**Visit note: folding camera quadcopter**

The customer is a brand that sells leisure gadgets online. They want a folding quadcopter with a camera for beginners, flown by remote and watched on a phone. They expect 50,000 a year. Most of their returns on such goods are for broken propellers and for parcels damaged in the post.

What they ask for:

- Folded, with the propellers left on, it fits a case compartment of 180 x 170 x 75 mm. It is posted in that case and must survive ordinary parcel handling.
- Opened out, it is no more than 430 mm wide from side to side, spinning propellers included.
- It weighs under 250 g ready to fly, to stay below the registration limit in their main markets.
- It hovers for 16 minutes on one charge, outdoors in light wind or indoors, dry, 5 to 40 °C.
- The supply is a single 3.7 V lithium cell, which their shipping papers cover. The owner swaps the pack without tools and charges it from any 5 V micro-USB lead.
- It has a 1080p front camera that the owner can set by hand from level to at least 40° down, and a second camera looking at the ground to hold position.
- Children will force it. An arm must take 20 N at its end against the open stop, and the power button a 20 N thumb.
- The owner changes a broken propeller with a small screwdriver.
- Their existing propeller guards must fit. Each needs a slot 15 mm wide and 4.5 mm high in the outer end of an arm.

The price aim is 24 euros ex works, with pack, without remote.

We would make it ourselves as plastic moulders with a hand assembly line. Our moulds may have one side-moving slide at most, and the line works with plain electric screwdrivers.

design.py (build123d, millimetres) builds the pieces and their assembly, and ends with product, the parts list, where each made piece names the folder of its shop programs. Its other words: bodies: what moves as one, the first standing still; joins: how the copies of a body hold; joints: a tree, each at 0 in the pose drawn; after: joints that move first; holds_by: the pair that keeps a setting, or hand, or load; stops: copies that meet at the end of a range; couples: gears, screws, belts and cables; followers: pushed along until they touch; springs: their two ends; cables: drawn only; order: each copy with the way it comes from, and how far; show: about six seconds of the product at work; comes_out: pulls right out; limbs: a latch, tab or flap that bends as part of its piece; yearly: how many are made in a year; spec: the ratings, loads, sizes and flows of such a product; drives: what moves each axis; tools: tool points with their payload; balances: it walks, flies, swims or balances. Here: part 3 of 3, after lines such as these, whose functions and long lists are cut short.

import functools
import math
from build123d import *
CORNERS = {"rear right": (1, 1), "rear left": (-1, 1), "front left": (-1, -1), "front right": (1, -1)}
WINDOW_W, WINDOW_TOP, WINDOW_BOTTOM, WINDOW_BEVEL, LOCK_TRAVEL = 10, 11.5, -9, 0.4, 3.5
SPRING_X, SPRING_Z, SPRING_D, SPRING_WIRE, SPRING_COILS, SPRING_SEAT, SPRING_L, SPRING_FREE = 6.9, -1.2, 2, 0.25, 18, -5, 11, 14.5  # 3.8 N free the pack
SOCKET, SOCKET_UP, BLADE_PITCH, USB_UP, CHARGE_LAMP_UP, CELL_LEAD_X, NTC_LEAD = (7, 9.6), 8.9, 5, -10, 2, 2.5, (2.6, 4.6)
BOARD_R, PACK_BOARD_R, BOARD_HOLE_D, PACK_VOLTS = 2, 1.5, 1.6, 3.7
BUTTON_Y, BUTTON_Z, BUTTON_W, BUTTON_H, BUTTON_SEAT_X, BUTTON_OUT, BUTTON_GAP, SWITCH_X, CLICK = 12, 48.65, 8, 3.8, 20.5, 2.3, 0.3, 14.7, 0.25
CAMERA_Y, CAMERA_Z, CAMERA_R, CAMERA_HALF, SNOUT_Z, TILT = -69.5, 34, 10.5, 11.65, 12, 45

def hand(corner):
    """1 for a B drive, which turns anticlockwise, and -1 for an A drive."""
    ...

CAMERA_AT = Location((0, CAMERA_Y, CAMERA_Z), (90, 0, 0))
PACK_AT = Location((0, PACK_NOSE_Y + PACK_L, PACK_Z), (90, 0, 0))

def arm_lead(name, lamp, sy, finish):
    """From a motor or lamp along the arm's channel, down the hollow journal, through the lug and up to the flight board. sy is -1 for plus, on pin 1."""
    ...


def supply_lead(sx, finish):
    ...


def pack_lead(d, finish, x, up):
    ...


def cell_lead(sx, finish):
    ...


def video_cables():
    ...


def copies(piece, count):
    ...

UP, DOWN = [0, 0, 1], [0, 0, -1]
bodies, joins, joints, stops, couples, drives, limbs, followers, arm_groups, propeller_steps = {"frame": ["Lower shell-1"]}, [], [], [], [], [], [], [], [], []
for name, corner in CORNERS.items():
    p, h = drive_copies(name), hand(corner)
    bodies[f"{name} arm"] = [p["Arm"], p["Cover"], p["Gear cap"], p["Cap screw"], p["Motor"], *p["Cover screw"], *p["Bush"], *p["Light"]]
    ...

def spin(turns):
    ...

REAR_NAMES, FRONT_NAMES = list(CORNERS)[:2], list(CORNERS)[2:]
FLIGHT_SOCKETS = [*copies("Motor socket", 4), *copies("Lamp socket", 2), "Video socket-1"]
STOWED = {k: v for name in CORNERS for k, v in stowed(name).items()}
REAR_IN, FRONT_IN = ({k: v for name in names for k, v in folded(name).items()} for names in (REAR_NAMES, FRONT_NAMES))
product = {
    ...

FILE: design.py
    "joints": [
        *joints,
        {"name": "camera tilt", "type": "hinge", "on": "frame", "moves": "camera", "at": CAMERA_AT.position, "axis": [1, 0, 0], "range": [0, TILT], "holds_by": ["Friction ring-1", "Lower shell-1"]},
        {"name": "battery", "type": "slide", "on": "frame", "moves": "battery", "at": PACK_AT.position, "axis": [0, 1, 0], "range": [0, 90], "comes_out": True, "after": {"lock": LOCK_TRAVEL}, "holds_by": ["Lock slider-1", "Upper shell-1"]},
        {"name": "lock", "type": "slide", "on": "battery", "moves": "lock", "at": (PACK_AT * Pos(0, 0, -3)).position, "axis": DOWN, "range": [0, LOCK_TRAVEL]},
        {"name": "button", "type": "slide", "on": "frame", "moves": "button", "at": [BUTTON_SEAT_X, BUTTON_Y, BUTTON_Z], "axis": [-1, 0, 0], "range": [0, BUTTON_GAP + CLICK]},
        {"name": "switch", "type": "slide", "on": "frame", "moves": "plunger", "at": [SWITCH_X, BUTTON_Y, BUTTON_Z], "axis": [-1, 0, 0], "range": [0, CLICK]},
    ],
    "stops": [
        *stops,
        *({"joint": "camera tilt", "at": a, "between": ["Camera back-1", "Lower shell-1"]} for a in (0, TILT)),
        {"joint": "battery", "at": 0, "between": ["Battery case-1", "Power plug-1"]},
        *({"joint": "lock", "at": a, "between": ["Lock slider-1", "Battery cap-1"]} for a in (0, LOCK_TRAVEL)),
        {"joint": "button", "at": 0, "between": ["Power button-1", "Upper shell-1"]},
    ],
    "couples": couples,
    "drives": drives,
    "limbs": limbs,
    "followers": [*followers, {"joint": "switch", "between": ["Switch plunger-1", "Power button-1"], "toward": -1}],
    "springs": [{"copy": f"Lock spring-{k + 1}", "from": ["battery", (PACK_AT * Pos(sx * SPRING_X, SPRING_SEAT, SPRING_Z)).position], "to": ["lock", (PACK_AT * Pos(sx * SPRING_X, SPRING_SEAT + SPRING_L, SPRING_Z)).position]} for k, sx in enumerate((-1, 1))],
    # Rails. Pack: 3.7 V from the cell, 5.7 A in hover and 13.7 A at most, by the cell's leads, pack board, 15 A blade plug and two 20 AWG leads to the flight board.
    # Charging: 5 V from the micro-USB socket to the pack board's charger, 0.75 A to 4.2 V; a third lead brings it the cell's thermistor.
    # 3.0 V, 60 mA, from the flight board's regulator, which the power button turns on: controller, gyro, barometer and receiver, all on that board.
    # Motors: 1.7 A each in hover and 2.7 A at full throttle, each by a 5 A MOSFET with a shunt and a 2 A freewheel diode, a 3.5 A plug and two 26 AWG leads.
    # The controller reads each shunt, holds its motor under 3.3 A, and cuts the drives when one stays there for half a second.
    # Lamps: 10 mA each, by a fifth MOSFET and two leads. Pin 1 is plus in every socket.
    # Video board: pack voltage, 0.45 A, and the serial line by one four-core lead; a step-up converter and a regulator hold its 3.3 V, and its 2.8 and 1.2 V reach the cameras by their flexes.
    # Each radio has a wire aerial. There are no brakes or encoders; the stop is a radio command that turns the four MOSFETs off.
    "cables": [
        *(arm_lead(name, False, sy, colour) for name, c in CORNERS.items() for sy, colour in zip((-1, 1), ("white pvc", "black pvc") if hand(c) < 0 else ("red pvc", "blue pvc"))),
        *(arm_lead(name, True, sy, colour) for name in FRONT_NAMES for sy, colour in ((-1, "yellow pvc"), (1, "black pvc"))),
        *(lead(sx, colour) for lead in (supply_lead, cell_lead) for sx, colour in ((-1, "black pvc"), (1, "red pvc"))),
        pack_lead(0.6, "white pvc", *NTC_LEAD),
        *video_cables(),
    ],
    "order": [
        {"put": ["Lower shell-1"]},
        {"put": ["Downward camera-1"], "from": UP, "travel": 50},
        {"group": "video board", "steps": [{"put": ["Video board-1"]}, {"put": ["Video socket-2"], "from": UP, "travel": 5}, {"put": ["Video plug-2"], "from": [1, 0, 0], "travel": 5}]},
        {"put": ["@video board"], "from": UP, "travel": 45},
        {"put": copies("Video board screw", 4), "from": UP, "travel": 45},
        {"group": "camera", "steps": [{"put": ["Camera front-1"]}, {"put": ["Camera module-1"], "from": [0, 1, 0], "travel": 15}, {"put": ["Camera back-1"], "from": [0, 1, 0], "travel": 8},
                                      {"put": ["Friction ring-1"], "from": [-1, 0, 0], "travel": 5}, {"put": ["Friction ring-2"], "from": [1, 0, 0], "travel": 5}]},
        {"put": ["@camera"], "path": [[0, -0.25, 12], [0, 0, 20]]},
        *arm_groups,
        {"group": "flight board", "steps": [{"put": ["Flight board-1"]}, {"put": ["Power switch-1", "Switch plunger-1"], "from": DOWN, "travel": 6}, {"put": [*FLIGHT_SOCKETS, "Barometer foam-1"], "from": UP, "travel": 6}]},
        {"group": "tray", "steps": [{"put": ["Tray-1"]}, {"put": ["Power plug-1"], "from": DOWN, "travel": 22}, {"put": copies("Plug screw", 2), "from": DOWN, "travel": 25},
                                    {"put": ["@flight board"], "from": UP, "travel": 8}, {"put": copies("Flight board screw", 4), "from": UP, "travel": 8}]},
        {"put": ["@tray"], "from": UP, "travel": 40},
        {"put": ["Motor plug-1", "Motor plug-4", "Lamp plug-2"], "from": [1, 0, 0], "travel": 12},
        {"put": ["Motor plug-2", "Motor plug-3", "Lamp plug-1"], "from": [-1, 0, 0], "travel": 12},
        {"put": ["Video plug-1"], "from": [0, -1, 0], "travel": 8},
        {"group": "pack board", "steps": [{"put": ["Pack board-1"]}, {"put": ["Power socket-1"], "from": [0, -1, 0], "travel": 6}]},
        {"group": "cell", "steps": [{"put": ["Cell-1"]}, {"put": ["Cell pad-1"], "from": [-1, 0, 0], "travel": 5}, {"put": ["Cell pad-2"], "from": [1, 0, 0], "travel": 5},
                                    {"put": ["End pad-1"], "from": [0, -1, 0], "travel": 5}, {"put": ["Tail pad-1"], "from": [0, 1, 0], "travel": 5}]},
        {"group": "battery cap", "steps": [{"put": ["Battery cap-1"]}, {"put": ["Lock slider-1"], "from": [0, -1, 0], "travel": 8}, {"put": copies("Lock spring", 2), "from": [0, -1, 0], "travel": 8}]},
        {"group": "battery", "steps": [{"put": ["Battery case-1"]}, {"put": ["@pack board"], "from": [-1, 0, 0], "travel": 15}, {"put": ["@cell"], "from": [-1, 0, 0], "travel": 15},
                                       {"put": ["Battery lid-1"], "from": [-1, 0, 0], "travel": 15}, {"put": ["@battery cap"], "from": [0, 1, 0], "travel": 6}]},
        {"put": ["@battery"], "from": [0, 1, 0], "travel": 95},
        {"group": "upper shell", "steps": [{"put": ["Upper shell-1"]}, {"put": ["Power button-1"], "path": [[-6, 0, 0], [0, 0, -45]]}]},
        {"put": ["@upper shell"], "from": UP, "travel": 55},
        {"put": [*copies("Shell screw", 4), *copies("Hinge screw", 4)], "from": DOWN, "travel": 55},
        *propeller_steps,
    ],
    "show": [
        {"move": STOWED, "seconds": 0.5},
        {"move": REAR_IN, "seconds": 0.7},
        {"move": FRONT_IN, "seconds": 0.7},
        {"move": dict.fromkeys(FRONT_IN, 0), "seconds": 0.7},
        {"move": dict.fromkeys(REAR_IN, 0), "seconds": 0.7},
        {"move": dict.fromkeys(STOWED, 0), "seconds": 0.4},
        {"light": True, "seconds": 0.3},
        {"move": {**spin(5), "camera tilt": TILT}, "seconds": 2.5, "steady": True},
    ],
    "balances": True,
    "tools": [{"on": "Camera module-1", "at": (CAMERA_AT * Pos(0, 0, SNOUT_Z)).position, "payload_kg": 0}],
    "spec": {"grams": 205, "volts": PACK_VOLTS, "watts": 22, "run_hours": 0.27,
             # twice a rotor's full thrust, a hand that forces an arm against its stop, a thumb on the button, and the push that seats a plug
             "loads": [{"on": "Rotor shaft-3", "newtons": 1.6, "way": UP}, {"joint": "front left fold", "newtons": 20}, {"joint": "button", "newtons": 20}, {"on": "Lamp socket-1", "newtons": 8, "way": [1, 0, 0]}]},
}
